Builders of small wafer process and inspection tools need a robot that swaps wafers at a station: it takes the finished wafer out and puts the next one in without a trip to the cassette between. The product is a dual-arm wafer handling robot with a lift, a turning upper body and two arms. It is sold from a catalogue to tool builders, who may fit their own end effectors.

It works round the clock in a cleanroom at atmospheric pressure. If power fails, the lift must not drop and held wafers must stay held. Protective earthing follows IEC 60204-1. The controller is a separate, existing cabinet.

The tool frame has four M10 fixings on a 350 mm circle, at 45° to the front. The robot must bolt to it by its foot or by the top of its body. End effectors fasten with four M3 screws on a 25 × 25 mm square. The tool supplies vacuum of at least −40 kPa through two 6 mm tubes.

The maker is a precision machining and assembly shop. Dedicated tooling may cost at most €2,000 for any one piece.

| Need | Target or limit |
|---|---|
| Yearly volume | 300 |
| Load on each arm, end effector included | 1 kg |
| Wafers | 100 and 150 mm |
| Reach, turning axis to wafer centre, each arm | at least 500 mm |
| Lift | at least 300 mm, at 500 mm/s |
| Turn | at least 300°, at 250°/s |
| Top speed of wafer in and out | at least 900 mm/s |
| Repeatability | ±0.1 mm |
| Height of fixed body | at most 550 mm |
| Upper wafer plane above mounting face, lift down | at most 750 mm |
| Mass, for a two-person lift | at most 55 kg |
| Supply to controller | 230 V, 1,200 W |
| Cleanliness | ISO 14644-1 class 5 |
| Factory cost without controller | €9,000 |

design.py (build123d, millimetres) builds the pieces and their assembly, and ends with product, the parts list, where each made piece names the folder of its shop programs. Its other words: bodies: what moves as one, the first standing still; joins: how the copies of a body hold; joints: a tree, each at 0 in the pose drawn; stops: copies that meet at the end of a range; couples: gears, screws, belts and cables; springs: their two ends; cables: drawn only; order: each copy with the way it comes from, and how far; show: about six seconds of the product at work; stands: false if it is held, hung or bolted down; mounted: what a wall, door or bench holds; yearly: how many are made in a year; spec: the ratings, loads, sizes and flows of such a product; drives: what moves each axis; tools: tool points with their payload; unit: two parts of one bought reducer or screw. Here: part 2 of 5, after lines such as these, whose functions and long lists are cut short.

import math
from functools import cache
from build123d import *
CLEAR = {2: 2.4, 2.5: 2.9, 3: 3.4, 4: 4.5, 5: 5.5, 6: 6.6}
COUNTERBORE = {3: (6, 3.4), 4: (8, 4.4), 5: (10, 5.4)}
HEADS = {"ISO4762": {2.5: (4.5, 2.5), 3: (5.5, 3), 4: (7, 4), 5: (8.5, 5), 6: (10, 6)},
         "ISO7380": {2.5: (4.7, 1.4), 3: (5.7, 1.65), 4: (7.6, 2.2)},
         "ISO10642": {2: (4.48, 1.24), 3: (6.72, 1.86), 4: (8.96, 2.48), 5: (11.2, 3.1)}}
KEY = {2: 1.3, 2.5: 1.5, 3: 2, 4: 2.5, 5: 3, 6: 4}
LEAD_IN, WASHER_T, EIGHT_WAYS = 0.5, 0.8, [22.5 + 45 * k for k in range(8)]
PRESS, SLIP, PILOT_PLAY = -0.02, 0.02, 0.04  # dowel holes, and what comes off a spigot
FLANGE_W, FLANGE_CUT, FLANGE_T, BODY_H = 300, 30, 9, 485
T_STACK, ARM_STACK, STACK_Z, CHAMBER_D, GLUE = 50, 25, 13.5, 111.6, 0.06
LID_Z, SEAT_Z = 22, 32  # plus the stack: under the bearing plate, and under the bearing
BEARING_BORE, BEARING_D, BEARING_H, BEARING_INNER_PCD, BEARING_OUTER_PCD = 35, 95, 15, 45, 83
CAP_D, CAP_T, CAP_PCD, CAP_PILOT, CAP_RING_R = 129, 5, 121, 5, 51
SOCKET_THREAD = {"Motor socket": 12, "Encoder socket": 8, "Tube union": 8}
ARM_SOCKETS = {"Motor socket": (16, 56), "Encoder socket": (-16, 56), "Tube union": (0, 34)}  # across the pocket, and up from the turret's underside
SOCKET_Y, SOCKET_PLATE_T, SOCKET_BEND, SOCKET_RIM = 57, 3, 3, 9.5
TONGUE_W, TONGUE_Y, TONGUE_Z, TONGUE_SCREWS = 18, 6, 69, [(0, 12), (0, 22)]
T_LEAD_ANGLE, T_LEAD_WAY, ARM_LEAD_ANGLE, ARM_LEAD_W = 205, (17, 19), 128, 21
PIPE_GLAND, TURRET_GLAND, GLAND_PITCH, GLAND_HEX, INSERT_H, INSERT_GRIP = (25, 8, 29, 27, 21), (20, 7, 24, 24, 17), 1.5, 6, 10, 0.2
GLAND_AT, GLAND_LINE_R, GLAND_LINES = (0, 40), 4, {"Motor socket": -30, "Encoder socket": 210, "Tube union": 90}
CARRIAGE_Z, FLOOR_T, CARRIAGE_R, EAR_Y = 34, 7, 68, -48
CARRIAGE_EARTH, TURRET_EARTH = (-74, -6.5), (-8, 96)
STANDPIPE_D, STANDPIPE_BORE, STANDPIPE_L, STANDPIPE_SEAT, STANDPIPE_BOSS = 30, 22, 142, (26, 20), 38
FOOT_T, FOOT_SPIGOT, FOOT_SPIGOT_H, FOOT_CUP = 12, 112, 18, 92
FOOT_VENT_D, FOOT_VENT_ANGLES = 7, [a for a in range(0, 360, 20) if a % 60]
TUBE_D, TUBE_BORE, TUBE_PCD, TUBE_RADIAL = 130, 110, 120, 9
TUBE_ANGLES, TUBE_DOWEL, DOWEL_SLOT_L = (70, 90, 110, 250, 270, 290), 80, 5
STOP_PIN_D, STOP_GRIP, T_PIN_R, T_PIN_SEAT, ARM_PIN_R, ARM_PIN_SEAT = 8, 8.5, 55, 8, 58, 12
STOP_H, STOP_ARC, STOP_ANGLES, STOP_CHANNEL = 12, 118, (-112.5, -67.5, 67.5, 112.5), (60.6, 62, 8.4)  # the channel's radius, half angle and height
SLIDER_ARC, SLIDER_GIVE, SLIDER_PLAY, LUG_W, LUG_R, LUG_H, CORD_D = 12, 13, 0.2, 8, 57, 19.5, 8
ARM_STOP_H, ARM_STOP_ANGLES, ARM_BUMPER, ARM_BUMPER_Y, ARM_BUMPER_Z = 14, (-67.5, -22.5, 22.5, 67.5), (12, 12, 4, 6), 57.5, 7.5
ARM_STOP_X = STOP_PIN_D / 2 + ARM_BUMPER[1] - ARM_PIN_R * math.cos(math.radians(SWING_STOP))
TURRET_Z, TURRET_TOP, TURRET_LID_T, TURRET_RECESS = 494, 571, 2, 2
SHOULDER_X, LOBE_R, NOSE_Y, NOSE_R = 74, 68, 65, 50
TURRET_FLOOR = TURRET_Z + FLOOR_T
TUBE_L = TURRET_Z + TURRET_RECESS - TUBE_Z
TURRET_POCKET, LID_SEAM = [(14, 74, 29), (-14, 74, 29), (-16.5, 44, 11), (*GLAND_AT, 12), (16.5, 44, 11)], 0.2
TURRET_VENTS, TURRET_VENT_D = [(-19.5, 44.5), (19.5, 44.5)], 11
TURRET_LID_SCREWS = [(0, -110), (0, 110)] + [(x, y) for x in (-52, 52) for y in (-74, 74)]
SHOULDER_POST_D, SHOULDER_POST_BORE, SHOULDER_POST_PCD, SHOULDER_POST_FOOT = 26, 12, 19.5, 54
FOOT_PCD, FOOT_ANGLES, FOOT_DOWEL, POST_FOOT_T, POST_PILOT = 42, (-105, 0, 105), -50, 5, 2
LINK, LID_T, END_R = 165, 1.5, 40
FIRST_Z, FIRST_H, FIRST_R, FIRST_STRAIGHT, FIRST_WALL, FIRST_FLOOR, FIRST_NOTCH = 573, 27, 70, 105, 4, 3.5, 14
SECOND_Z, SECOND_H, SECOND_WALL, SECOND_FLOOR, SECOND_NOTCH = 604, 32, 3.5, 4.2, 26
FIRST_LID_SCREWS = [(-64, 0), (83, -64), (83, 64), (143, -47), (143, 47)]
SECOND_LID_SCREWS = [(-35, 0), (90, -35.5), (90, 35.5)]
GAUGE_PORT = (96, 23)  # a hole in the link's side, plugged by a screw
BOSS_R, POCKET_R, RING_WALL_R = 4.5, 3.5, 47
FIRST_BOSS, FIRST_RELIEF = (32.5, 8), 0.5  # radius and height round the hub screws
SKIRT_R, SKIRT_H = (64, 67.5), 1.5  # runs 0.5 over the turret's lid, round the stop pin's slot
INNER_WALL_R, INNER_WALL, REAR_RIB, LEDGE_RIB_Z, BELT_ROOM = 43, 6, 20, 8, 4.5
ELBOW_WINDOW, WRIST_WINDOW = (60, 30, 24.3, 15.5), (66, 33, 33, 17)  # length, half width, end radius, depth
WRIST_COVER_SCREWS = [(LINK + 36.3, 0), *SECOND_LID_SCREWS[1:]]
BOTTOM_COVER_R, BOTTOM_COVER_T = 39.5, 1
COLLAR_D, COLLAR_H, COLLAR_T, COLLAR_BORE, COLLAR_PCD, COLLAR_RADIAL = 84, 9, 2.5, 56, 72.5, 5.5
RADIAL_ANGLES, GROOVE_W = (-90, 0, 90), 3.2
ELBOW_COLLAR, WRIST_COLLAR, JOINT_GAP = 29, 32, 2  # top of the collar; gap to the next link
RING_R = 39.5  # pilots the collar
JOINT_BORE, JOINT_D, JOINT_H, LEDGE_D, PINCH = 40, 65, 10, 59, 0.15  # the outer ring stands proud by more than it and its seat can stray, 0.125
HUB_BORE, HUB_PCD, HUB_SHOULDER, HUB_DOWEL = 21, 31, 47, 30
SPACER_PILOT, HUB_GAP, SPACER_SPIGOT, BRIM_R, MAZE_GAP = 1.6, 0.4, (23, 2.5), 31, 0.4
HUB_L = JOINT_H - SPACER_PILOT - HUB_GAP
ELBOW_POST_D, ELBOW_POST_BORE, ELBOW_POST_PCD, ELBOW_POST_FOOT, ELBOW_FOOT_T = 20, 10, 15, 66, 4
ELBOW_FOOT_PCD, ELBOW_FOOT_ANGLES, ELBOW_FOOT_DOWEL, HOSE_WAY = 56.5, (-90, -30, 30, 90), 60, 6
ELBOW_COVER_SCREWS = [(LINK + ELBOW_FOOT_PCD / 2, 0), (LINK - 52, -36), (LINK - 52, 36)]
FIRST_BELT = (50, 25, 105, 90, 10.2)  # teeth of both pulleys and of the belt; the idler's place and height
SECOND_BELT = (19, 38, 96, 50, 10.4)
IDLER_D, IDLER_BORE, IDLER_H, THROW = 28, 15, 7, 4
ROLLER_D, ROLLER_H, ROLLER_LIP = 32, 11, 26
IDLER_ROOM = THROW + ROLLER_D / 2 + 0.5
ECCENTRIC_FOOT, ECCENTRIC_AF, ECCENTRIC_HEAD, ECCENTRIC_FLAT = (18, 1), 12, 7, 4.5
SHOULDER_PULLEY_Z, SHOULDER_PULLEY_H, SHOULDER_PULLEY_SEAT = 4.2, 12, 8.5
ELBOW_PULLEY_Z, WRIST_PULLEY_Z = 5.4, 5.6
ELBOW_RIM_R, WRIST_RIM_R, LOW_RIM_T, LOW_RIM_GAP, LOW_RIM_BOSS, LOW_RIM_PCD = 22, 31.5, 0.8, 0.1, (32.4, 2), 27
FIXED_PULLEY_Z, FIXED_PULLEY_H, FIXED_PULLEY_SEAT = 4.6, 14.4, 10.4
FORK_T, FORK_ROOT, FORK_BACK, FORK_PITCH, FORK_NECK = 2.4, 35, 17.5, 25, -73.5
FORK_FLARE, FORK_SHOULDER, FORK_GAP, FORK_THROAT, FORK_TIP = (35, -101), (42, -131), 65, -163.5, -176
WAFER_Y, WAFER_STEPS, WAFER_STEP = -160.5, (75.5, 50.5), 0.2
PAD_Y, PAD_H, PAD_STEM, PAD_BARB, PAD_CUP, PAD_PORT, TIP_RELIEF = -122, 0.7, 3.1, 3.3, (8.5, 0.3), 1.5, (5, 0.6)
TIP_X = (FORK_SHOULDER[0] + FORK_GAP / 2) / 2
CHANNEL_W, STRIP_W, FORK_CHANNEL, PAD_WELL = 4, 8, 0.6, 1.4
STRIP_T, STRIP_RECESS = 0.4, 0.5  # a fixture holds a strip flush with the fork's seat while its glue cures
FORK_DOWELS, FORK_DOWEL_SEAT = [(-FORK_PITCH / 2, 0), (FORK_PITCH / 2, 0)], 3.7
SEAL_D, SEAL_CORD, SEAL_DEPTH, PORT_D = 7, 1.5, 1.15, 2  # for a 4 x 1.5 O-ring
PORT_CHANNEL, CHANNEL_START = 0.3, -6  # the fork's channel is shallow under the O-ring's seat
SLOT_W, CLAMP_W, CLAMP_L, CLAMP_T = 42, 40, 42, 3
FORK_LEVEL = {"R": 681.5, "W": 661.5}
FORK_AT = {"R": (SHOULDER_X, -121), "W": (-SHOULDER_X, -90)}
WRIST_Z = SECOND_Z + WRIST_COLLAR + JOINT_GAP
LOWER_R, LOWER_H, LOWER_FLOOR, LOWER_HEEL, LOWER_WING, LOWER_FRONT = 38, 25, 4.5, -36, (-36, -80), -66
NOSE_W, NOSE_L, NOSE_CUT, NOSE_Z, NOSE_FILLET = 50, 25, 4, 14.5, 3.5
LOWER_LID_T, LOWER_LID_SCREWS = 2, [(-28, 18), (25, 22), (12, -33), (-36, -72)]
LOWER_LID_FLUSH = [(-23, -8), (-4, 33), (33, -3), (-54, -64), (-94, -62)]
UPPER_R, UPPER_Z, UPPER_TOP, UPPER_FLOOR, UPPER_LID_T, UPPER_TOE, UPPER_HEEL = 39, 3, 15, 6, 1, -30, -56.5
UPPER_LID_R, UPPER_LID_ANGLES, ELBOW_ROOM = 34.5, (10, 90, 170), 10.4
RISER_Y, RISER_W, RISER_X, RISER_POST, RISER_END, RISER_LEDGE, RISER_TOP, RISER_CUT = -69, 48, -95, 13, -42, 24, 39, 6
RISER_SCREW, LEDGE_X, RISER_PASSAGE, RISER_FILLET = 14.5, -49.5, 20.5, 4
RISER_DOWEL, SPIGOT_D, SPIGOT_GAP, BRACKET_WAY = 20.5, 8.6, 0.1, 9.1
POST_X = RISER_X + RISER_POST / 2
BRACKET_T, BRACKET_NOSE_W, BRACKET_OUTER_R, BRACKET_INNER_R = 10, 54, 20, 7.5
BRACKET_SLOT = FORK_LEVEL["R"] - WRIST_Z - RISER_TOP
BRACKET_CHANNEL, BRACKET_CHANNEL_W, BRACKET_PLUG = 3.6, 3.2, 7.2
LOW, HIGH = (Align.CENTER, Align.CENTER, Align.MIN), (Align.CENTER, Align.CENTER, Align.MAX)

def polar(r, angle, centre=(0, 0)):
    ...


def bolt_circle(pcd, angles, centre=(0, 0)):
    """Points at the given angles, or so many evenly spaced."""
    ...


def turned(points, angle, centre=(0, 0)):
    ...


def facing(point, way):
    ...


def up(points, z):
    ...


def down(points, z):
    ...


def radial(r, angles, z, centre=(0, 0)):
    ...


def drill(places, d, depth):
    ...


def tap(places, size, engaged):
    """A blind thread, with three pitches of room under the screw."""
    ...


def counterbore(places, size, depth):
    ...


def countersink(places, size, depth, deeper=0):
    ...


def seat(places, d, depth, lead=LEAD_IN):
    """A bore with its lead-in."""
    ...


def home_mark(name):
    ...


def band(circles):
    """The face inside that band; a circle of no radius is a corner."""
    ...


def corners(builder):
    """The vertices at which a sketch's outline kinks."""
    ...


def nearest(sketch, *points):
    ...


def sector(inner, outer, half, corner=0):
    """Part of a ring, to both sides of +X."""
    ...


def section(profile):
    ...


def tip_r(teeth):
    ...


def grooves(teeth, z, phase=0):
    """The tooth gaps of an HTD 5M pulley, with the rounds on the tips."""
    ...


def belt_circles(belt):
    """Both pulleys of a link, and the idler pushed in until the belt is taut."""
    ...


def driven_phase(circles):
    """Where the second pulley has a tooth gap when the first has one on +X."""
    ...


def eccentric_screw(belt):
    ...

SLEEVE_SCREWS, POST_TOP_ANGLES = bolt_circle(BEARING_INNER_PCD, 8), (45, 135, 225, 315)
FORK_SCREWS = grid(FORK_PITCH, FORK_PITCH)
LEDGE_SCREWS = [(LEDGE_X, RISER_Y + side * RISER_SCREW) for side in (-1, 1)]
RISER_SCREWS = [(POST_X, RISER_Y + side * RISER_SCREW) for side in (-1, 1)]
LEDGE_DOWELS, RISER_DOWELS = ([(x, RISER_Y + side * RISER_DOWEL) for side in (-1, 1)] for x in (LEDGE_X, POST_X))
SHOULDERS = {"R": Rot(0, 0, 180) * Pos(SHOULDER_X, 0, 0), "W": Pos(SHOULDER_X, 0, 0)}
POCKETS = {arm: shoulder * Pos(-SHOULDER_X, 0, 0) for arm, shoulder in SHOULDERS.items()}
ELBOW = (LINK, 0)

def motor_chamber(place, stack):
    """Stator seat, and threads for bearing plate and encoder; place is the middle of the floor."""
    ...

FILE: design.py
def standpipe_profile(mouth):
    """mouth is the diameter of the gland's thread."""
    spigot, foot = STANDPIPE_SEAT[0] / 2 + 0.025, STANDPIPE_L - PIPE_GLAND[1] - 3 * GLAND_PITCH
    return [(STANDPIPE_BORE / 2, 0, 1), (spigot, 0, LEAD_IN), (spigot, STANDPIPE_SEAT[1]), (STANDPIPE_D / 2, STANDPIPE_SEAT[1]), (STANDPIPE_D / 2, STANDPIPE_L, 1),
            (mouth / 2, STANDPIPE_L), (mouth / 2, foot), (STANDPIPE_BORE / 2, foot, 0.3)]


def make_standpipe():
    """Pressed into the carriage, it guides the T rotor in, keeps the harness off the turning sleeve and carries its gland."""
    with BuildPart() as pipe:
        revolve(section(standpipe_profile(PIPE_GLAND[0])), Axis.Z)
    return pipe.part


FOOT_PROFILE = [(BEARING_BORE / 2, 0, LEAD_IN), (29, 0), (29, 1), (TUBE_D / 2, 1, 0.3), (TUBE_D / 2, FOOT_T, 0.3), ((FOOT_SPIGOT - PILOT_PLAY) / 2, FOOT_T), ((FOOT_SPIGOT - PILOT_PLAY) / 2, FOOT_T + FOOT_SPIGOT_H, 1),
                (FOOT_CUP / 2, FOOT_T + FOOT_SPIGOT_H, 0.3), (FOOT_CUP / 2, 9), (BEARING_BORE / 2, 9, 1)]
TUBE_PROFILE = [(FOOT_SPIGOT / 2, 0, LEAD_IN), (TUBE_D / 2, 0), (TUBE_D / 2, TUBE_L, LEAD_IN), (TUBE_BORE / 2, TUBE_L), (TUBE_BORE / 2, FOOT_SPIGOT_H + 1), (FOOT_SPIGOT / 2, FOOT_SPIGOT_H + 1)]
TUBE_RADIAL_ANGLES, TUBE_SINK = range(0, 360, 60), 0.3


def make_tube_foot():
    """Joins the lift tube to the T bearing; through its vents the fans draw on tube and turret."""
    with BuildPart() as foot:
        revolve(section(FOOT_PROFILE), Axis.Z)
        drill(up(bolt_circle(BEARING_INNER_PCD, 8), 9), CLEAR[4], 9)
        drill(up(bolt_circle((FOOT_CUP + FOOT_SPIGOT) / 2, FOOT_VENT_ANGLES), FOOT_T + FOOT_SPIGOT_H), FOOT_VENT_D, FOOT_T + FOOT_SPIGOT_H)
        drill(radial(FOOT_SPIGOT / 2, TUBE_RADIAL_ANGLES, FOOT_T + TUBE_RADIAL), 5, 11)
        drill(down([(0, -T_PIN_R)], 1), STOP_PIN_D + 1.5 * PRESS, T_PIN_SEAT + 0.5)
    return foot.part


def make_lift_tube():
    with BuildPart() as tube:
        revolve(section(TUBE_PROFILE), Axis.Z)
        countersink(radial(TUBE_D / 2, TUBE_RADIAL_ANGLES, TUBE_RADIAL), 5, 10, TUBE_SINK)
        tap(up(bolt_circle(TUBE_PCD, TUBE_ANGLES), TUBE_L), 5, 11)
        drill(up([polar(TUBE_PCD / 2, TUBE_DOWEL)], TUBE_L), 4 + PRESS, 8)
    return tube.part


# ---------------------------------------------------------------- End stops
def stop_screws(angles, height):
    """Counterbores for the screws that pass through a stop and its bearing plate."""
    holes = up(bolt_circle(CAP_PCD, angles), height)
    drill(holes, CLEAR[3], height)
    drill(holes, COUNTERBORE[3][0], height - STOP_GRIP)


def make_stop_block():
    """A channel round the bearing plate's rim, for the slider and a urethane cord on each side of it."""
    r, half, height = STOP_CHANNEL
    slot = SLIDER_GIVE + math.degrees(math.asin(LUG_W / 2 / (CAP_RING_R + SLIDER_PLAY)))
    with BuildPart() as block:
        extrude(sector(CAP_RING_R + 0.1, CAP_D / 2, STOP_ARC, 1), amount=STOP_H)
        extrude(sector(BEARING_D / 2, r, half, 1.6), amount=height, mode=Mode.SUBTRACT)
        extrude(sector(BEARING_D / 2, LUG_R + 1.3, slot, 1.6), amount=STOP_H, mode=Mode.SUBTRACT)
        stop_screws(STOP_ANGLES, STOP_H)
    return block.part


def make_stop_slider():
    """T's pin meets its lug just past either end of the range; coasting at full speed, 3.2 J, it squeezes a cord by 11 with 570 N."""
    r, _, height = STOP_CHANNEL
    with BuildPart() as slider:
        extrude(sector(CAP_RING_R + SLIDER_PLAY, r - SLIDER_PLAY, SLIDER_ARC), amount=height - SLIDER_PLAY)
        with BuildSketch():
            add(sector(CAP_RING_R + SLIDER_PLAY, LUG_R, SLIDER_ARC))
            Rectangle(CAP_D, LUG_W, mode=Mode.INTERSECT)
        extrude(amount=LUG_H)
    return slider.part


ARM_BUMPERS = [facing((ARM_STOP_X, side * ARM_BUMPER_Y, ARM_BUMPER_Z), (-1, 0, 0)) for side in (1, -1)]


def make_shoulder_stop():
    """Carries a bumper at each end, for the pin under the first link; a coasting arm, 1.3 J, goes 3 degrees into it."""
    with BuildPart() as stop:
        with BuildSketch():
            add(sector(CAP_RING_R + 0.1, CAP_D / 2, 90))
            with Locations((ARM_STOP_X, 0)):
                Rectangle(CAP_D, CAP_D, align=(Align.MAX, Align.CENTER), mode=Mode.SUBTRACT)
        extrude(amount=ARM_STOP_H)
        stop_screws(ARM_STOP_ANGLES, ARM_STOP_H)
        tap(ARM_BUMPERS, *ARM_BUMPER[2:])
    return stop.part


# ---------------------------------------------------------------- Turret
def turret_outline():
    return band([(SHOULDER_X, 0, LOBE_R), (0, NOSE_Y, NOSE_R), (-SHOULDER_X, 0, LOBE_R), (0, -NOSE_Y, NOSE_R)])


def plug_pocket():
    """Holds one arm's plugs, and opens into its motor chamber so that the stator goes in with its lead."""
    with BuildSketch() as pocket:
        add(band(TURRET_POCKET))
        SlotCenterPoint(polar(65, ARM_LEAD_ANGLE, (SHOULDER_X, 0)), polar(40, ARM_LEAD_ANGLE, (SHOULDER_X, 0)), ARM_LEAD_W)
    return pocket.sketch


def make_turret():
    height, deck = TURRET_TOP - TURRET_LID_T - TURRET_Z, FLOOR_T + LID_Z + ARM_STACK
    with BuildPart() as turret:
        extrude(turret_outline(), amount=height)
        seat(down([(0, 0)], 0), TUBE_D + PILOT_PLAY, TURRET_RECESS)
        with BuildSketch(Plane.XY.offset(deck)) as recess:  # room for bearing plates and stops
            with Locations(*SHOULDERS.values()):
                Circle((CAP_D + 1) / 2)
            with Locations(*POCKETS.values()):
                add(plug_pocket())
            fillet(corners(recess), 1.5)
        extrude(amount=height, mode=Mode.SUBTRACT)
        for arm, shoulder in SHOULDERS.items():
            floor, pocket = (place * Pos(0, 0, FLOOR_T) for place in (shoulder, POCKETS[arm]))
            motor_chamber(floor, ARM_STACK)
            seat([floor], SHOULDER_POST_D, POST_PILOT + 0.3)
            drill([floor * p for p in up(bolt_circle(FOOT_PCD, FOOT_ANGLES), 0)], 4, FLOOR_T)
            drill([floor * Pos(*polar(FOOT_PCD / 2, FOOT_DOWEL))], 3 + PRESS, 5)
            extrude(pocket * plug_pocket(), amount=height, mode=Mode.SUBTRACT)
            drill([pocket * Pos(*GLAND_AT)], TURRET_GLAND[0], FLOOR_T)
            drill([pocket * p for p in up(TURRET_VENTS, 0)], TURRET_VENT_D, FLOOR_T)
            drill([pocket * Pos(*TURRET_EARTH)], 4, FLOOR_T)
            with Locations(POCKETS[arm] * Pos(0, TONGUE_Y - 1, TONGUE_Z)):  # seat of the socket bracket
                Box(2 * TONGUE_W, GLAND_AT[1], height, align=(Align.CENTER, Align.MIN, Align.MIN), mode=Mode.SUBTRACT)
            tap([POCKETS[arm] * p for p in up(TONGUE_SCREWS, TONGUE_Z)], 4, 7)
        drill(up(bolt_circle(TUBE_PCD, TUBE_ANGLES), FLOOR_T), CLEAR[5], FLOOR_T)
        with BuildSketch():  # the recess centres the turret, and the dowel in this radial slot only clocks it
            with Locations(polar(TUBE_PCD / 2, TUBE_DOWEL)):
                SlotOverall(DOWEL_SLOT_L, 4 + PILOT_PLAY, rotation=TUBE_DOWEL)
        extrude(amount=FLOOR_T, mode=Mode.SUBTRACT)
        tap(up(TURRET_LID_SCREWS, height), 2.5, 6)
        home_mark("Turret")
    return turret.part


def socket_panel():
    with BuildSketch() as panel:
        add(band([(*at, SOCKET_RIM) for at in ARM_SOCKETS.values()]))
        for name, at in ARM_SOCKETS.items():
            with Locations(at):
                Circle((SOCKET_THREAD[name] + 0.5) / 2, mode=Mode.SUBTRACT)
    return panel.sketch


def make_socket_bracket():
    """Holds an arm's sockets under the lid, in the wide part of the pocket, with 17 mm for a finger on each side of each coupling."""
    back, top, low = SOCKET_Y - SOCKET_PLATE_T, TONGUE_Z + SOCKET_PLATE_T, ARM_SOCKETS["Motor socket"][1]
    with BuildPart() as bracket:
        with BuildSketch(Plane.YZ) as tongue:
            Polygon((TONGUE_Y, TONGUE_Z), (back, TONGUE_Z), (back, low), (SOCKET_Y, low), (SOCKET_Y, top), (TONGUE_Y, top), align=None)
            fillet(nearest(tongue, (back, TONGUE_Z)), SOCKET_BEND)
            fillet(nearest(tongue, (SOCKET_Y, top)), SOCKET_BEND + SOCKET_PLATE_T)
        extrude(amount=TONGUE_W / 2, both=True)
        with BuildSketch(Plane.XZ.offset(-SOCKET_Y)):
            add(socket_panel())
        extrude(amount=SOCKET_PLATE_T)
        drill(up(TONGUE_SCREWS, top), CLEAR[4], SOCKET_PLATE_T)
    return bracket.part


def make_turret_lid():
    """One of two halves, which slide out from under the links to bare the plugs."""
    with BuildPart() as lid:
        with BuildSketch():
            add(turret_outline())
            with Locations((0, LID_SEAM / 2)):
                Rectangle(FLANGE_W, FLANGE_W, align=(Align.CENTER, Align.MAX), mode=Mode.SUBTRACT)
            with Locations(*[shoulder * Rot(0, 0, 180) for shoulder in SHOULDERS.values()]):  # round the bearing and the way of the stop pin
                Circle((BEARING_D + 1) / 2, mode=Mode.SUBTRACT)
                add(sector(BEARING_D / 2, ARM_PIN_R + STOP_PIN_D / 2 + 1, 90), mode=Mode.SUBTRACT)
        extrude(amount=TURRET_LID_T)
        drill(up(TURRET_LID_SCREWS, TURRET_LID_T), CLEAR[2.5], TURRET_LID_T)
    return lid.part


def post_profile(d, bore, foot, foot_t, length, pilot=0):
    r = (d - PILOT_PLAY) / 2
    start = [(bore / 2, -pilot, 0.3), (r, -pilot, LEAD_IN), (r, 0), (foot / 2, 0, 0.3)] if pilot else [(bore / 2, 0, 0.3), (foot / 2, 0, 0.3)]
    return start + [(foot / 2, foot_t, 0.4), (r, foot_t), (r, length, LEAD_IN), (bore / 2, length, 0.3)]


SHOULDER_POST_L = FIRST_Z + SHOULDER_PULLEY_Z + SHOULDER_PULLEY_SEAT - TURRET_FLOOR
ELBOW_POST_L = SECOND_Z + FIXED_PULLEY_Z + FIXED_PULLEY_SEAT - FIRST_Z
SHOULDER_POST_PROFILE = post_profile(SHOULDER_POST_D, SHOULDER_POST_BORE, SHOULDER_POST_FOOT, POST_FOOT_T, SHOULDER_POST_L, POST_PILOT)
ELBOW_POST_PROFILE = post_profile(ELBOW_POST_D, ELBOW_POST_BORE, ELBOW_POST_FOOT - PILOT_PLAY, ELBOW_FOOT_T, ELBOW_POST_L)
POST_SLOT_TOP = 7


def make_shoulder_post():
    """Stands through the rotor and holds the shoulder pulley still; the vacuum tube runs inside."""
    with BuildPart() as post:
        revolve(section(SHOULDER_POST_PROFILE), Axis.Z)
        with Locations(Pos(0, 0, POST_SLOT_TOP) * Rot(0, 0, ARM_LEAD_ANGLE)):
            Box(SHOULDER_POST_FOOT, HOSE_WAY, POST_SLOT_TOP + POST_PILOT, align=(Align.MIN, Align.CENTER, Align.MAX), mode=Mode.SUBTRACT)
        drill(up(bolt_circle(FOOT_PCD, FOOT_ANGLES), POST_FOOT_T), CLEAR[4], POST_FOOT_T)
        drill(up([polar(FOOT_PCD / 2, FOOT_DOWEL)], POST_FOOT_T), 3 + SLIP, POST_FOOT_T)
        tap(up(bolt_circle(SHOULDER_POST_PCD, POST_TOP_ANGLES), SHOULDER_POST_L), 3, 6.5)
        drill([Pos(SHOULDER_POST_PCD / 2, 0, SHOULDER_POST_L)], 3 + PRESS, 5.5)
    return post.part


def make_elbow_post():
    """Stands through the elbow hub and holds the fixed pulley still; the vacuum tube runs inside."""
    with BuildPart() as post:
        revolve(section(ELBOW_POST_PROFILE), Axis.Z)
        Box(ELBOW_POST_FOOT, HOSE_WAY, POST_SLOT_TOP, align=(Align.MAX, Align.CENTER, Align.MIN), mode=Mode.SUBTRACT)
        countersink(down(bolt_circle(ELBOW_FOOT_PCD, ELBOW_FOOT_ANGLES), 0), 3, ELBOW_FOOT_T)
        drill(up([(ELBOW_FOOT_PCD / 2, 0)], ELBOW_FOOT_T), 2.5, ELBOW_FOOT_T)
        drill(up([polar(ELBOW_FOOT_PCD / 2, ELBOW_FOOT_DOWEL)], ELBOW_FOOT_T), 3 + SLIP, ELBOW_FOOT_T)
        tap(up(bolt_circle(ELBOW_POST_PCD, POST_TOP_ANGLES), ELBOW_POST_L), 2.5, 6)
        drill([Pos(-ELBOW_POST_PCD / 2, 0, ELBOW_POST_L)], 2 + PRESS, 4)
    return post.part


# ---------------------------------------------------------------- Pulleys
RIM_T, TEETH_H = 1.1, 9.7
SHOULDER_PULLEY_PROFILE = [(FIRST_BOSS[0] + 1, 0, 0.3), (tip_r(FIRST_BELT[0]) + 2.5, 0), (tip_r(FIRST_BELT[0]) + 2.5, RIM_T), (tip_r(FIRST_BELT[0]), RIM_T), (tip_r(FIRST_BELT[0]), SHOULDER_PULLEY_H), (SHOULDER_POST_BORE / 2, SHOULDER_PULLEY_H, 0.5),
                           (SHOULDER_POST_BORE / 2, SHOULDER_PULLEY_SEAT), (SHOULDER_POST_D / 2, SHOULDER_PULLEY_SEAT), (SHOULDER_POST_D / 2, 5.5, LEAD_IN), (FIRST_BOSS[0] + 1, 5.5)]
FIXED_PULLEY_PROFILE = [(ELBOW_POST_D / 2, 0, LEAD_IN), (tip_r(SECOND_BELT[0]) + 2.5, 0), (tip_r(SECOND_BELT[0]) + 2.5, RIM_T - 0.2), (tip_r(SECOND_BELT[0]), RIM_T - 0.2), (tip_r(SECOND_BELT[0]), FIXED_PULLEY_H),
                        (ELBOW_POST_BORE / 2, FIXED_PULLEY_H, 0.3), (ELBOW_POST_BORE / 2, FIXED_PULLEY_SEAT), (ELBOW_POST_D / 2, FIXED_PULLEY_SEAT)]


def hub_profile(teeth, rim_r, shoulder):
    """A pulley whose hub stands in the joint's bearing; the recess below takes its lower flange."""
    top, r, (recess, depth) = shoulder + HUB_L, (JOINT_BORE - 0.01) / 2, LOW_RIM_BOSS
    rim = [(rim_r, TEETH_H), (rim_r, TEETH_H + RIM_T), (HUB_SHOULDER / 2, TEETH_H + RIM_T)] if rim_r else [(HUB_SHOULDER / 2, TEETH_H)]
    return [(HUB_BORE / 2, depth, 0.3), (recess / 2, depth), (recess / 2, 0), (tip_r(teeth), 0), (tip_r(teeth), TEETH_H), *rim, (HUB_SHOULDER / 2, shoulder), (r, shoulder), (r, top, 0.3), (HUB_BORE / 2, top, 0.5)]


def low_rim_profile(r):
    boss, top, low = (LOW_RIM_BOSS[0] - PILOT_PLAY) / 2, LOW_RIM_BOSS[1], -LOW_RIM_GAP - LOW_RIM_T
    return [(HUB_BORE / 2, low, 0.5), (r, low), (r, -LOW_RIM_GAP - 0.2), (r - 1.4, -LOW_RIM_GAP), (boss, -LOW_RIM_GAP), (boss, top, 0.4), (HUB_BORE / 2, top, 0.3)]


ELBOW_PULLEY_PROFILE = hub_profile(FIRST_BELT[1], 0, ELBOW_COLLAR - COLLAR_T - JOINT_H - ELBOW_PULLEY_Z)
WRIST_PULLEY_PROFILE = hub_profile(SECOND_BELT[1], WRIST_RIM_R, WRIST_COLLAR - COLLAR_T - JOINT_H - WRIST_PULLEY_Z)
ELBOW_PHASE, WRIST_PHASE = driven_phase(belt_circles(FIRST_BELT)) - 180, driven_phase(belt_circles(SECOND_BELT))


def make_shoulder_pulley():
    with BuildPart() as pulley:
        revolve(section(SHOULDER_PULLEY_PROFILE), Axis.Z)
        extrude(grooves(FIRST_BELT[0], RIM_T), amount=SHOULDER_PULLEY_H, mode=Mode.SUBTRACT)
        drill(up(bolt_circle(SHOULDER_POST_PCD, POST_TOP_ANGLES), SHOULDER_PULLEY_H), CLEAR[3], SHOULDER_PULLEY_H - SHOULDER_PULLEY_SEAT)
        drill([Pos(SHOULDER_POST_PCD / 2, 0, SHOULDER_PULLEY_H)], 3 + SLIP, SHOULDER_PULLEY_H - SHOULDER_PULLEY_SEAT)  # its dowel takes the motor's torque
    return pulley.part


def make_fixed_pulley():
    with BuildPart() as pulley:
        revolve(section(FIXED_PULLEY_PROFILE), Axis.Z)
        extrude(grooves(SECOND_BELT[0], RIM_T - 0.2), amount=FIXED_PULLEY_H, mode=Mode.SUBTRACT)
        drill(up(bolt_circle(ELBOW_POST_PCD, POST_TOP_ANGLES), FIXED_PULLEY_H), CLEAR[2.5], FIXED_PULLEY_H - FIXED_PULLEY_SEAT)
        drill([Pos(ELBOW_POST_PCD / 2, 0, FIXED_PULLEY_H)], 2 + SLIP, FIXED_PULLEY_H - FIXED_PULLEY_SEAT)  # its dowel sets the fork's heading
    return pulley.part


def hub_pulley(profile, teeth, phase):
    top = profile[-1][1]
    with BuildPart() as pulley:
        revolve(section(profile), Axis.Z)
        extrude(grooves(teeth, 0, phase), amount=TEETH_H, mode=Mode.SUBTRACT)
        tap(up(bolt_circle(HUB_PCD, 6), top), 3, 5.3)
        tap(down(bolt_circle(LOW_RIM_PCD, 3), LOW_RIM_BOSS[1]), 2, 3.1)
        drill(up([polar(HUB_PCD / 2, HUB_DOWEL)], top), 3 + PRESS, 6.5)
    return pulley.part


def make_elbow_pulley():
    return hub_pulley(ELBOW_PULLEY_PROFILE, FIRST_BELT[1], ELBOW_PHASE)


def make_wrist_pulley():
    return hub_pulley(WRIST_PULLEY_PROFILE, SECOND_BELT[1], WRIST_PHASE)


def belt_flange(r):
    """A driven pulley's lower flange, flared 8 degrees; it is screwed on once the belt is in."""
    with BuildPart() as flange:
        revolve(section(low_rim_profile(r)), Axis.Z)
        countersink(down(bolt_circle(LOW_RIM_PCD, 3), -LOW_RIM_GAP - LOW_RIM_T), 2, LOW_RIM_T + LOW_RIM_GAP + LOW_RIM_BOSS[1])
    return flange.part


def make_elbow_flange():
    return belt_flange(ELBOW_RIM_R)


def make_wrist_flange():
    return belt_flange(WRIST_RIM_R)


ROLLER_LOW, ROLLER_TOP = (IDLER_H - ROLLER_H) / 2, (IDLER_H + ROLLER_H) / 2
ROLLER_PROFILE = [((IDLER_D + PRESS) / 2, ROLLER_LOW, LEAD_IN), (ROLLER_D / 2, ROLLER_LOW, 0.3), (ROLLER_D / 2, ROLLER_TOP, 0.3), (ROLLER_LIP / 2, ROLLER_TOP, 0.3), (ROLLER_LIP / 2, IDLER_H), ((IDLER_D + PRESS) / 2, IDLER_H)]

def make_idler_roller():
    """Pressed on a 6902 bearing up to its lip; wider than the belt, and larger than the smallest pulley."""
    with BuildPart() as roller:
        revolve(section(ROLLER_PROFILE), Axis.Z)
    return roller.part


ECCENTRIC_TOP = IDLER_H + ECCENTRIC_HEAD
ECCENTRIC_PROFILE = [(0, -ECCENTRIC_FOOT[1]), (ECCENTRIC_FOOT[0] / 2, -ECCENTRIC_FOOT[1], 0.2), (ECCENTRIC_FOOT[0] / 2, 0, 0.2), ((IDLER_BORE + 0.01) / 2, 0), ((IDLER_BORE + 0.01) / 2, ECCENTRIC_TOP, LEAD_IN), (0, ECCENTRIC_TOP)]


def make_eccentric():
    """Pressed into the idler; turned by its flats, it takes up or gives 2 mm of belt, and its screw then locks it."""
    with BuildPart() as eccentric:
        revolve(section(ECCENTRIC_PROFILE), Axis.Z)
        with Locations(*[(0, side * ECCENTRIC_AF, ECCENTRIC_TOP - ECCENTRIC_FLAT) for side in (-1, 1)]):
            Box(2 * ECCENTRIC_AF, ECCENTRIC_AF, ECCENTRIC_HEAD, align=LOW, mode=Mode.SUBTRACT)
        drill([Pos(THROW, 0, ECCENTRIC_TOP)], CLEAR[4], ECCENTRIC_TOP + ECCENTRIC_FOOT[1])
    return eccentric.part


# ---------------------------------------------------------------- Links
COLLAR_PROFILE = [(RING_R + 0.05, -COLLAR_H, LEAD_IN), (COLLAR_D / 2, -COLLAR_H, 0.3), (COLLAR_D / 2, 0, 0.5), (COLLAR_BORE / 2, 0, 0.3), (COLLAR_BORE / 2, -COLLAR_T), (RING_R + 0.05, -COLLAR_T)]
SPACER_H = COLLAR_T + JOINT_GAP
SPACER_PROFILE = [(HUB_BORE / 2, -SPACER_PILOT, 0.3), ((JOINT_BORE - 0.01) / 2, -SPACER_PILOT, 0.2), ((JOINT_BORE - 0.01) / 2, 0), (HUB_SHOULDER / 2, 0), (HUB_SHOULDER / 2, MAZE_GAP),
                  (COLLAR_BORE / 2 - MAZE_GAP, MAZE_GAP, 0.2), (COLLAR_BORE / 2 - MAZE_GAP, COLLAR_T + MAZE_GAP), (BRIM_R, COLLAR_T + MAZE_GAP, 0.2), (BRIM_R, SPACER_H, 0.2),
                  ((SPACER_SPIGOT[0] - 0.02) / 2, SPACER_H), ((SPACER_SPIGOT[0] - 0.02) / 2, SPACER_H + SPACER_SPIGOT[1], 0.2), (HUB_BORE / 2, SPACER_H + SPACER_SPIGOT[1], 0.2)]


def make_collar():
    """Caps a link's end and holds the one-piece outer ring of its bearing down; its screws get 0.6 N m."""
    with BuildPart() as collar:
        revolve(section(COLLAR_PROFILE), Axis.Z)
        countersink(up(bolt_circle(COLLAR_PCD, EIGHT_WAYS), 0), 3, COLLAR_T)
        drill(radial(COLLAR_D / 2, RADIAL_ANGLES, -COLLAR_RADIAL), CLEAR[2.5], 3)
    return collar.part


def make_spacer_ring():
    """Backs the next link under its screws, and clamps the inner ring at any tolerance: it stays 0.4 clear of the hub. With the collar it makes a labyrinth."""
    with BuildPart() as spacer:
        revolve(section(SPACER_PROFILE), Axis.Z)
        drill(up(bolt_circle(HUB_PCD, 6), SPACER_H), CLEAR[3], SPACER_H + SPACER_PILOT)
        drill(up([polar(HUB_PCD / 2, HUB_DOWEL)], SPACER_H), 3 + SLIP, SPACER_H + SPACER_PILOT)
    return spacer.part


def first_outline(wall=0):
    corner = FIRST_STRAIGHT - wall * 0.2
    return band([(0, 0, FIRST_R - wall), (corner, wall - FIRST_R, 0), (LINK, 0, END_R - wall), (corner, FIRST_R - wall, 0)])


def second_outline(wall=0):
    return band([(0, 0, END_R - wall), (LINK, 0, END_R - wall)])


def belt_room(outline, screws, end=LINK):
    """The pocket inside a link's walls, round the bosses of the lid screws and the joint's ring."""
    with BuildSketch() as room:
        add(outline)
        with Locations(*screws):
            Circle(BOSS_R, mode=Mode.SUBTRACT)
        with Locations(ELBOW):
            Circle(RING_WALL_R, mode=Mode.SUBTRACT)
        with Locations((end, 0)):
            Rectangle(LINK, LINK, align=(Align.MIN, Align.CENTER), mode=Mode.SUBTRACT)
        fillet(corners(room), POCKET_R)
    return room.sketch


def round_idler(outline, belt):
    """An outline, widened to clear the tensioner's roller at every setting."""
    with BuildSketch() as room:
        add(outline)
        with Locations(eccentric_screw(belt)):
            Circle(IDLER_ROOM)
    return room.sketch


def inner_wall(r):
    return band([(0, 0, r), (LINK, 0, r)])


def side_pocket():
    """Between the first link's outer wall and the inner one, which runs close round the hub and on to the elbow."""
    with BuildSketch() as pocket:
        add(first_outline(FIRST_WALL))
        add(inner_wall(INNER_WALL_R + INNER_WALL), mode=Mode.SUBTRACT)
        with Locations((0, REAR_RIB / 2)):
            Rectangle(2 * (FIRST_STRAIGHT - 1), LINK, align=(Align.CENTER, Align.MIN), mode=Mode.INTERSECT)
    return belt_room(pocket.sketch, FIRST_LID_SCREWS[2:3])


def ledge_rib():
    """Stands between the belt's two runs, under the ledge of the elbow's bearing, and clears the teeth with the tensioner fully in."""
    (*pulleys, roller), fully_in = belt_circles(FIRST_BELT), polar(THROW, -90, eccentric_screw(FIRST_BELT))
    with BuildSketch(Plane.XY.offset(LEDGE_RIB_Z)) as rib:
        add(band([(x, y, r - BELT_ROOM) for x, y, r in (*pulleys, (*fully_in, roller[2]))]))
        with Locations(ELBOW):
            Circle(RING_WALL_R, mode=Mode.INTERSECT)
            Circle(LEDGE_D / 2, mode=Mode.SUBTRACT)
        fillet(corners(rib), 1)
    return rib.sketch


def collar_room(notch, r):
    with BuildSketch() as room:
        with Locations(ELBOW):
            Circle(r)
        with Locations((LINK - notch, 0)):
            Rectangle(LINK, LINK, align=(Align.MIN, Align.CENTER))
    return room.sketch


def window(length, half, r):
    return band([(LINK - length + 6, 6 - half, 6), (LINK, 0, r), (LINK - length + 6, half - 6, 6)])


def link_end(collar, notch, way):
    """At a link's far end: the ring under the collar, the bearing's seat, and the belt's way in from below."""
    top = collar - COLLAR_T - PINCH
    extrude(Pos(0, 0, collar - COLLAR_H - 0.3) * collar_room(notch, END_R + GROOVE_W), amount=COLLAR_H, mode=Mode.SUBTRACT)
    with Locations((LINK, 0, collar - COLLAR_H - 0.3)):
        Cylinder(RING_R, top - collar + COLLAR_H + 0.3, align=LOW)
    seat(up([ELBOW], top), JOINT_D, JOINT_H - PINCH)
    drill(up([ELBOW], top), LEDGE_D, top - way[3])
    extrude(window(*way[:3]), amount=way[3], mode=Mode.SUBTRACT)
    tap(up(bolt_circle(COLLAR_PCD, EIGHT_WAYS, ELBOW), top), 3, 5.4)
    tap(radial(RING_R, RADIAL_ANGLES, collar - COLLAR_RADIAL, ELBOW), 2.5, 3.5)


def idler_boss(belt):
    """Raises the tensioner to the belt, and bears its foot at every setting."""
    height = belt[4] - IDLER_H / 2 - ECCENTRIC_FOOT[1]
    with Locations(eccentric_screw(belt)):
        Cylinder(ECCENTRIC_FOOT[0] / 2, height, align=LOW)
    drill(up([eccentric_screw(belt)], height), 4, height)


def hub_seat(floor, dowel):
    """Pilot bore, screws and dowel by which a link or wrist sits on a spacer ring."""
    seat(down([(0, 0)], 0), SPACER_SPIGOT[0], floor)
    countersink(up(bolt_circle(HUB_PCD, 6), floor), 3, floor)
    drill(up([polar(HUB_PCD / 2, dowel)], floor), 3 + SLIP, floor)


def make_first_link():
    height = FIRST_H - LID_T
    with BuildPart() as link:
        extrude(first_outline(), amount=height)
        with BuildSketch(Plane.XY.offset(FIRST_FLOOR)):
            add(side_pocket())
            mirror(about=Plane.XZ)
            add(belt_room(round_idler(inner_wall(INNER_WALL_R), FIRST_BELT), FIRST_LID_SCREWS[:1], LINK - 32))
        extrude(amount=height, mode=Mode.SUBTRACT)
        Cylinder(*FIRST_BOSS, align=LOW)
        idler_boss(FIRST_BELT)
        link_end(ELBOW_COLLAR, FIRST_NOTCH, ELBOW_WINDOW)
        extrude(ledge_rib(), amount=ELBOW_WINDOW[3] - LEDGE_RIB_Z)
        with BuildSketch():  # relief over the bearing's outer ring
            Circle(BEARING_D / 2 + 1.5)
            Circle(FIRST_BOSS[0], mode=Mode.SUBTRACT)
        extrude(amount=FIRST_RELIEF, mode=Mode.SUBTRACT)
        with BuildSketch():  # skirt, under which the fans draw air inward
            Circle(SKIRT_R[1])
            Circle(SKIRT_R[0], mode=Mode.SUBTRACT)
        extrude(amount=-SKIRT_H)
        seat(down([(0, 0)], 0), BEARING_BORE, FIRST_BOSS[1])
        countersink(up(bolt_circle(BEARING_INNER_PCD, 8), FIRST_BOSS[1]), 4, FIRST_BOSS[1])
        drill(down([(-ARM_PIN_R, 0)], 0), STOP_PIN_D + 1.5 * PRESS, ARM_PIN_SEAT + 0.5)
        seat(down([ELBOW], 0), ELBOW_POST_FOOT, ELBOW_FOOT_T)
        tap(down(bolt_circle(ELBOW_FOOT_PCD, ELBOW_FOOT_ANGLES, ELBOW), ELBOW_FOOT_T), 3, 6)
        drill(down(ELBOW_COVER_SCREWS[:1], ELBOW_FOOT_T), CLEAR[3], 1)  # room for a screw's tip
        drill(down([polar(ELBOW_FOOT_PCD / 2, ELBOW_FOOT_DOWEL, ELBOW)], ELBOW_FOOT_T), 3 + PRESS, 5)
        tap(down(ELBOW_COVER_SCREWS[1:], 0), 2.5, 4)
        tap(up(FIRST_LID_SCREWS, height), 2.5, 4.5)
        home_mark("First link")
    return link.part


def make_second_link():
    height = SECOND_H - LID_T
    with BuildPart() as link:
        extrude(second_outline(), amount=height)
        extrude(Pos(0, 0, SECOND_FLOOR) * belt_room(round_idler(second_outline(SECOND_WALL), SECOND_BELT), SECOND_LID_SCREWS), amount=height, mode=Mode.SUBTRACT)
        idler_boss(SECOND_BELT)
        link_end(WRIST_COLLAR, SECOND_NOTCH, WRIST_WINDOW)
        hub_seat(SECOND_FLOOR, HUB_DOWEL)
        tap(down(WRIST_COVER_SCREWS, 0), 2.5, 4)
        tap(up(SECOND_LID_SCREWS, height), 2.5, 4.5)
        drill([facing((GAUGE_PORT[0], END_R, GAUGE_PORT[1]), (0, 1, 0))], 3, 10)
        home_mark("Second link")
    return link.part


def link_lid(outline, notch, screws):
    with BuildPart() as lid:
        extrude(outline, amount=LID_T)
        extrude(collar_room(notch, COLLAR_D / 2 + 0.5), amount=LID_T, mode=Mode.SUBTRACT)
        drill(up(screws, LID_T), CLEAR[2.5], LID_T)
    return lid.part


def make_first_lid():
    return link_lid(first_outline(), FIRST_NOTCH, FIRST_LID_SCREWS)


def make_second_lid():
    return link_lid(second_outline(), SECOND_NOTCH, SECOND_LID_SCREWS)


def bottom_cover(start, screws):
    """Closes the belt's way under a joint."""
    with BuildPart() as cover:
        extrude(band([(start + 3, 3 - BOTTOM_COVER_R, 3), (LINK, 0, BOTTOM_COVER_R), (start + 3, BOTTOM_COVER_R - 3, 3)]), amount=BOTTOM_COVER_T)
        drill(up(screws, BOTTOM_COVER_T), CLEAR[2.5], BOTTOM_COVER_T)
    return cover.part


def make_elbow_cover():
    return bottom_cover(LINK - ELBOW_WINDOW[0] - 4, ELBOW_COVER_SCREWS)


def make_wrist_cover():
    return bottom_cover(WRIST_COVER_SCREWS[1][0] - 5, WRIST_COVER_SCREWS)


# ---------------------------------------------------------------- Wrists and forks
def lower_outline():
    x, y = FORK_AT["W"]
    left, right, front = x - NOSE_W / 2, x + NOSE_W / 2, y - NOSE_L
    points = [(left, LOWER_HEEL), (left, front + NOSE_CUT - 1), (left + NOSE_CUT - 1, front), (right - NOSE_CUT + 1, front), (right, front + NOSE_CUT - 1), (right, LOWER_WING[1]), LOWER_WING]
    with BuildSketch() as outline:
        add(band([(0, 0, LOWER_R), *[(*p, 0) for p in points]]))
        fillet(nearest(outline, points[5]), NOSE_FILLET)
    return outline.sketch


def fork_slot(x, y):
    with BuildSketch() as slot:
        with Locations((x, y + FORK_BACK + 1)):
            RectangleRounded(SLOT_W, 3 * FORK_BACK, 3.2, align=(Align.CENTER, Align.MAX))
    return slot.sketch


LOWER_SEAT = FORK_LEVEL["W"] - FORK_T - WRIST_Z
HOSE_Z = 10


def make_lower_wrist():
    x, y = FORK_AT["W"]
    with BuildPart() as wrist:
        extrude(lower_outline(), amount=LOWER_H)
        with Locations((x, LOWER_FRONT, 0)):
            Box(2 * LINK, LINK, NOSE_Z, align=(Align.CENTER, Align.MAX, Align.MIN), mode=Mode.SUBTRACT)
        extrude(Pos(0, 0, LOWER_SEAT) * fork_slot(x, y), amount=LOWER_H, mode=Mode.SUBTRACT)
        extrude(Pos(0, 0, LOWER_FLOOR) * band([(0, 0, LOWER_R - 10), (x, LOWER_FRONT + 17, 12)]), amount=LOWER_H, mode=Mode.SUBTRACT)
        with Locations(LOWER_LID_FLUSH[0]):
            Cylinder(BOSS_R - 0.5, LOWER_H, align=LOW)
        hub_seat(LOWER_FLOOR, HUB_DOWEL + 180)
        drill([facing((x, LOWER_FRONT, HOSE_Z), (0, -1, 0))], HOSE_WAY, 7)
        countersink(down(turned(FORK_SCREWS, 0, (x, y)), NOSE_Z), 3, LOWER_SEAT - NOSE_Z)
        drill(up(turned(FORK_DOWELS, 0, (x, y)), LOWER_SEAT), 3 + PRESS, FORK_DOWEL_SEAT + 0.5)
        drill([Pos(x, y, LOWER_SEAT)], 3, LOWER_SEAT - NOSE_Z)  # vacuum port
        drill([Pos(x, y, LOWER_SEAT)], SEAL_D, SEAL_DEPTH)
        tap(up(LOWER_LID_SCREWS, LOWER_H), 2.5, 4)
        tap(up(LOWER_LID_FLUSH, LOWER_H), 3, 6)
    return wrist.part


def make_lower_lid():
    x, y = FORK_AT["W"]
    with BuildPart() as lid:
        extrude(lower_outline(), amount=LOWER_LID_T)
        with Locations((x + NOSE_W / 2 + NOSE_FILLET, y + FORK_BACK + 1, 0)):
            Box(LINK, LINK, LOWER_LID_T, align=(Align.MAX, Align.MAX, Align.MIN), mode=Mode.SUBTRACT)
        drill(up(LOWER_LID_SCREWS, LOWER_LID_T), CLEAR[2.5], LOWER_LID_T)
        countersink(up(LOWER_LID_FLUSH, LOWER_LID_T), 3, LOWER_LID_T)
    return lid.part


def upper_outline():
    front, back = RISER_Y - RISER_W / 2, RISER_Y + RISER_W / 2
    return band([(0, 0, UPPER_R), (UPPER_HEEL, back, 0), (UPPER_HEEL, front, 0), (UPPER_TOE, front, 0)])


UPPER_LID_SCREWS = bolt_circle(2 * UPPER_LID_R, UPPER_LID_ANGLES)


def make_upper_wrist():
    with BuildPart() as wrist:
        extrude(Pos(0, 0, UPPER_Z) * upper_outline(), amount=UPPER_TOP - UPPER_Z)
        Cylinder(COLLAR_BORE / 2, UPPER_Z, align=LOW)
        with BuildSketch(Plane.XY.offset(UPPER_FLOOR)):  # room for the vacuum tube
            add(band([(0, 0, UPPER_R - 9.5), (-27, RISER_Y + 3, 11)]))
            SlotCenterPoint(((LEDGE_X - 27) / 2, RISER_Y), (LEDGE_X, RISER_Y), ELBOW_ROOM)
        extrude(amount=UPPER_TOP, mode=Mode.SUBTRACT)
        drill([Pos(0, 0, UPPER_FLOOR)], JOINT_BORE, UPPER_FLOOR - LOWER_FLOOR)
        hub_seat(LOWER_FLOOR, HUB_DOWEL)
        drill(up(UPPER_LID_SCREWS, UPPER_TOP), 2.5, 6.3)
        drill(up(LEDGE_SCREWS, UPPER_TOP), 4, UPPER_TOP - UPPER_Z)
        drill(up(LEDGE_DOWELS, UPPER_TOP), 3 + PRESS, 5)
    return wrist.part


def make_upper_lid():
    with BuildPart() as lid:
        extrude(upper_outline(), amount=UPPER_LID_T)
        drill(up(UPPER_LID_SCREWS, UPPER_LID_T), CLEAR[2.5], UPPER_LID_T)
        drill(up(LEDGE_SCREWS, UPPER_LID_T), CLEAR[4], UPPER_LID_T)
        drill(up(LEDGE_DOWELS, UPPER_LID_T), CLEAR[3], UPPER_LID_T)
        drill([Pos(LEDGE_X, RISER_Y, UPPER_LID_T)], ELBOW_ROOM, UPPER_LID_T)  # for the vacuum elbow
    return lid.part


LEDGE_Z = UPPER_TOP + UPPER_LID_T
SPIGOT_TOP = RISER_TOP + BRACKET_SLOT - SPIGOT_GAP
SPIGOT_SEAL = SEAL_DEPTH - SPIGOT_GAP


def make_riser():
    """Lifts the bracket over the lower fork; the vacuum passes through it."""
    step = UPPER_HEEL - 0.1
    with BuildPart() as riser:
        with BuildSketch(Plane.XZ.offset(-RISER_Y)) as profile:
            Polygon((RISER_X, UPPER_Z), (step, UPPER_Z), (step, LEDGE_Z), (RISER_END, LEDGE_Z), (RISER_END, RISER_LEDGE), (RISER_X + RISER_POST, RISER_LEDGE), (RISER_X + RISER_POST, RISER_TOP), (RISER_X, RISER_TOP), align=None)
            chamfer(profile.vertices().group_by(Axis.Y)[0].sort_by(Axis.X)[0], RISER_CUT)
            fillet(nearest(profile, (RISER_X + RISER_POST, RISER_LEDGE)), RISER_FILLET)
        extrude(amount=RISER_W / 2, both=True)
        with Locations((POST_X, RISER_Y, RISER_TOP)):  # lifts the O-ring to the bracket's strip, and stays clear of it
            Cylinder(SPIGOT_D / 2, SPIGOT_TOP - RISER_TOP, align=LOW)
        counterbore(up(LEDGE_SCREWS, RISER_LEDGE), 4, RISER_LEDGE - LEDGE_Z)
        tap(up(RISER_SCREWS, RISER_TOP), 4, 6)
        drill(up(RISER_DOWELS, RISER_TOP), 3 + PRESS, 5)
        drill(down(LEDGE_DOWELS, LEDGE_Z), 3 + SLIP, 3.2)
        drill([facing((RISER_X, RISER_Y, RISER_PASSAGE), (-1, 0, 0))], 3.3, RISER_END - RISER_X)
        drill([facing((RISER_X, RISER_Y, RISER_PASSAGE), (-1, 0, 0)), facing((RISER_END, RISER_Y, RISER_PASSAGE), (1, 0, 0))], 4, 5.2)
        drill([Pos(POST_X, RISER_Y, SPIGOT_TOP)], 3.2, SPIGOT_TOP - RISER_PASSAGE)
        drill([Pos(POST_X, RISER_Y, SPIGOT_TOP)], SEAL_D, SPIGOT_SEAL)
        drill(down([(LEDGE_X, RISER_Y)], LEDGE_Z), 3, RISER_PASSAGE - LEDGE_Z)
    return riser.part


def bracket_way(width):
    """The L that the vacuum takes under the bracket."""
    x, y = FORK_AT["R"]
    with BuildSketch() as way:
        SlotCenterPoint(((POST_X + x) / 2, RISER_Y), (x, RISER_Y), width)
        SlotCenterPoint((x, (RISER_Y + y - 6) / 2), (x, RISER_Y), width)
    return way.sketch


def make_fork_bracket():
    """Reaches from the riser to the robot's middle line, and holds the upper fork under its nose."""
    x, y = FORK_AT["R"]
    left, right, front, back, tip = x - BRACKET_NOSE_W / 2, x + BRACKET_NOSE_W / 2, RISER_Y - RISER_W / 2, RISER_Y + RISER_W / 2, y - NOSE_L
    with BuildPart() as bracket:
        with BuildSketch() as outline:
            Polygon((RISER_X, front), (left, front), (left, tip), (right, tip), (right, back), (RISER_X, back), align=None)
            fillet(nearest(outline, (right, back)), BRACKET_OUTER_R)
            fillet(nearest(outline, (left, front)), BRACKET_INNER_R)
            chamfer(nearest(outline, (left, tip), (right, tip)), NOSE_CUT)
        extrude(amount=BRACKET_T)
        extrude(fork_slot(x, y), amount=BRACKET_SLOT, mode=Mode.SUBTRACT)
        extrude(bracket_way(BRACKET_WAY), amount=BRACKET_SLOT + STRIP_RECESS, mode=Mode.SUBTRACT)
        extrude(bracket_way(BRACKET_CHANNEL_W), amount=BRACKET_SLOT + STRIP_RECESS + BRACKET_CHANNEL, mode=Mode.SUBTRACT)
        drill([facing((x, tip, BRACKET_PLUG), (0, -1, 0))], 2.5, NOSE_L - 6)  # cleaning port
        drill([facing((x, tip, BRACKET_PLUG), (0, -1, 0))], 3, 6)
        countersink(up(turned(FORK_SCREWS, 0, (x, y)), BRACKET_T), 3, BRACKET_T)
        counterbore(up(RISER_SCREWS, BRACKET_T), 4, BRACKET_T)
        drill(down(RISER_DOWELS, 0), 3 + SLIP, 4.2)
        drill(down(turned(FORK_DOWELS, 0, (x, y)), BRACKET_SLOT), 3 + PRESS, FORK_DOWEL_SEAT + 0.5)
    return bracket.part


def make_bracket_strip():
    """Bonded over the bracket's channel."""
    with BuildPart() as strip:
        extrude(bracket_way(BRACKET_WAY - 0.3), amount=STRIP_T)
        drill(up([(POST_X, RISER_Y), FORK_AT["R"]], STRIP_T), PORT_D, STRIP_T)
    return strip.part


def fork_way(width, start=0):
    with BuildSketch() as way:
        SlotCenterPoint((0, (start + PAD_Y) / 2), (0, start), width)
    return way.sketch


PAD_SEAT = FORK_T - len(WAFER_STEPS) * WAFER_STEP
TIP_PADS = [(-TIP_X, FORK_TIP), (TIP_X, FORK_TIP)]


def make_fork():
    root, gap = FORK_ROOT / 2, FORK_GAP / 2
    with BuildPart() as fork:
        with BuildSketch() as outline:
            with BuildLine():
                Polyline((0, FORK_BACK), (root - 2, FORK_BACK), (root, FORK_BACK - 2), (root, FORK_NECK))
                ThreePointArc((root, FORK_NECK), FORK_FLARE, FORK_SHOULDER)
                Line(FORK_SHOULDER, (FORK_SHOULDER[0], FORK_TIP))
                ThreePointArc((FORK_SHOULDER[0], FORK_TIP), (TIP_X, FORK_TIP - TIP_X + gap), (gap, FORK_TIP))
                Line((gap, FORK_TIP), (gap, FORK_THROAT))
                CenterArc((0, FORK_THROAT), gap, 0, 90)
                mirror(about=Plane.YZ)
            make_face()
            fillet(nearest(outline, (root, FORK_NECK), (-root, FORK_NECK)), POCKET_R)
        extrude(amount=FORK_T)
        for k, r in enumerate(WAFER_STEPS):  # steps for 6 and 4 inch wafers
            drill([Pos(0, WAFER_Y, FORK_T)], 2 * r, (k + 1) * WAFER_STEP)
        extrude(fork_way(STRIP_W + 0.3), amount=STRIP_RECESS, mode=Mode.SUBTRACT)
        extrude(fork_way(CHANNEL_W), amount=STRIP_RECESS + PORT_CHANNEL, mode=Mode.SUBTRACT)
        extrude(fork_way(CHANNEL_W, CHANNEL_START), amount=STRIP_RECESS + FORK_CHANNEL, mode=Mode.SUBTRACT)
        with BuildSketch():  # the air passes under the vacuum pad's barb
            SlotCenterPoint((0, PAD_Y + CHANNEL_W), (0, PAD_Y), CHANNEL_W)
        extrude(amount=PAD_WELL, mode=Mode.SUBTRACT)
        drill(up(FORK_SCREWS, FORK_T), CLEAR[3], FORK_T)
        drill(up(FORK_DOWELS, FORK_T), 3 + SLIP, FORK_T)
        drill([Pos(0, 0, FORK_T)], PORT_D, FORK_T)
        drill([Pos(0, 0, FORK_T)], SEAL_D, SEAL_DEPTH)
        drill(up([(0, PAD_Y), *TIP_PADS], FORK_T), 3 + SLIP, FORK_T)
        drill(down(TIP_PADS, 0), *TIP_RELIEF)  # room for the pads' barbs
    return fork.part


def make_fork_strip():
    """Bonded over the fork's channel. With a port in each face a fork fits either wrist, and the clamp shuts the spare one."""
    with BuildPart() as strip:
        extrude(fork_way(STRIP_W), amount=STRIP_T)
        drill([Pos(0, 0, STRIP_T)], PORT_D, STRIP_T)
    return strip.part


TIP_PAD, VACUUM_PAD, BARB_L = (8, PAD_SEAT - TIP_RELIEF[1]), (10, PAD_SEAT - PAD_WELL), 0.3  # diameter, and the wall that its stem passes


def pad_profile(d, wall):
    """A head on a stem whose barb lies behind the fork's wall."""
    return [(0, -wall - BARB_L), (PAD_BARB / 2 - BARB_L, -wall - BARB_L), (PAD_BARB / 2, -wall), (PAD_STEM / 2, -wall), (PAD_STEM / 2, 0), (d / 2, 0), (d / 2, PAD_H), (0, PAD_H)]


def make_tip_pad():
    with BuildPart() as pad:
        revolve(section(pad_profile(*TIP_PAD)), Axis.Z)
    return pad.part


def make_vacuum_pad():
    """At -40 kPa its cup holds the wafer down with 2.3 N."""
    with BuildPart() as pad:
        revolve(section(pad_profile(*VACUUM_PAD)), Axis.Z)
        drill([Pos(0, 0, PAD_H)], *PAD_CUP)
        drill([Pos(0, 0, PAD_H)], PAD_PORT, FORK_T)
    return pad.part


def make_fork_clamp():
    with BuildPart() as clamp:
        with BuildSketch():
            with Locations((0, FORK_BACK + 0.5)):
                RectangleRounded(CLAMP_W, CLAMP_L, 3, align=(Align.CENTER, Align.MAX))
        extrude(amount=CLAMP_T)
        drill(up(FORK_SCREWS, CLAMP_T), 3, CLAMP_T)
    return clamp.part


def make_upper_fork_clamp():
    """Lies under the upper fork, with an O-ring round the strip's port."""
    with BuildPart() as clamp:
        add(make_fork_clamp())
        drill([Pos(0, 0, CLAMP_T)], SEAL_D, SEAL_DEPTH)
    return clamp.part


# ---------------------------------------------------------------- Bought: fasteners
def make_screw(standard, d, length):
    head, h = HEADS[standard][d]
    tip = [(0, -length), (d / 2, -length, 0.12 * d)]
    heads = {"ISO4762": [(d / 2, 0), (head / 2, 0), (head / 2, h, 0.1 * d), (0, h)],
             "ISO7380": [(d / 2, 0), (head / 2, 0), (head / 2, 0.15 * h), (0.45 * head, 0.45 * h), (0.35 * head, 0.8 * h), (0.22 * head, h), (0, h)],
             "ISO10642": [(d / 2, -h), (head / 2, 0), (0, 0)]}
    with BuildPart() as screw:
        revolve(section(tip + heads[standard]), Axis.Z)
        with BuildSketch(Plane.XY.offset(heads[standard][-1][1])):
            RegularPolygon(KEY[d] * (1.25 if standard == "ISO4762" else 1) / 2, 6, major_radius=False)
        extrude(amount=-0.6 * h, mode=Mode.SUBTRACT)
    return screw.part


def make_set_screw(d, length):
    with BuildPart() as screw:
        revolve(section([(0, -length), (d / 2, -length, 0.12 * d), (d / 2, 0), (0, 0)]), Axis.Z)
        with BuildSketch():
            RegularPolygon(d / 4, 6, major_radius=False)
        extrude(amount=-0.4 * d, mode=Mode.SUBTRACT)
    return screw.part


def make_dowel(d, length):
    with BuildPart() as dowel:
        revolve(section([(0, 0), (d / 2, 0, d / 10), (d / 2, length, d / 10), (0, length)]), Axis.Z)
    return dowel.part


def make_nut(d, across, h):
    with BuildPart() as nut:
        with BuildSketch():
            RegularPolygon(across / 2, 6, major_radius=False)
            Circle(d / 2, mode=Mode.SUBTRACT)
        extrude(amount=h)
    return nut.part


def make_nyloc_nut():
    """ISO 10511, M3."""
    with BuildPart() as nut:
        add(make_nut(3, 5.5, 2.4))
        revolve(section([(1.5, 2.4), (2.6, 2.4), (2.6, 4, 0.4), (1.5, 4)]), Axis.Z)
    return nut.part
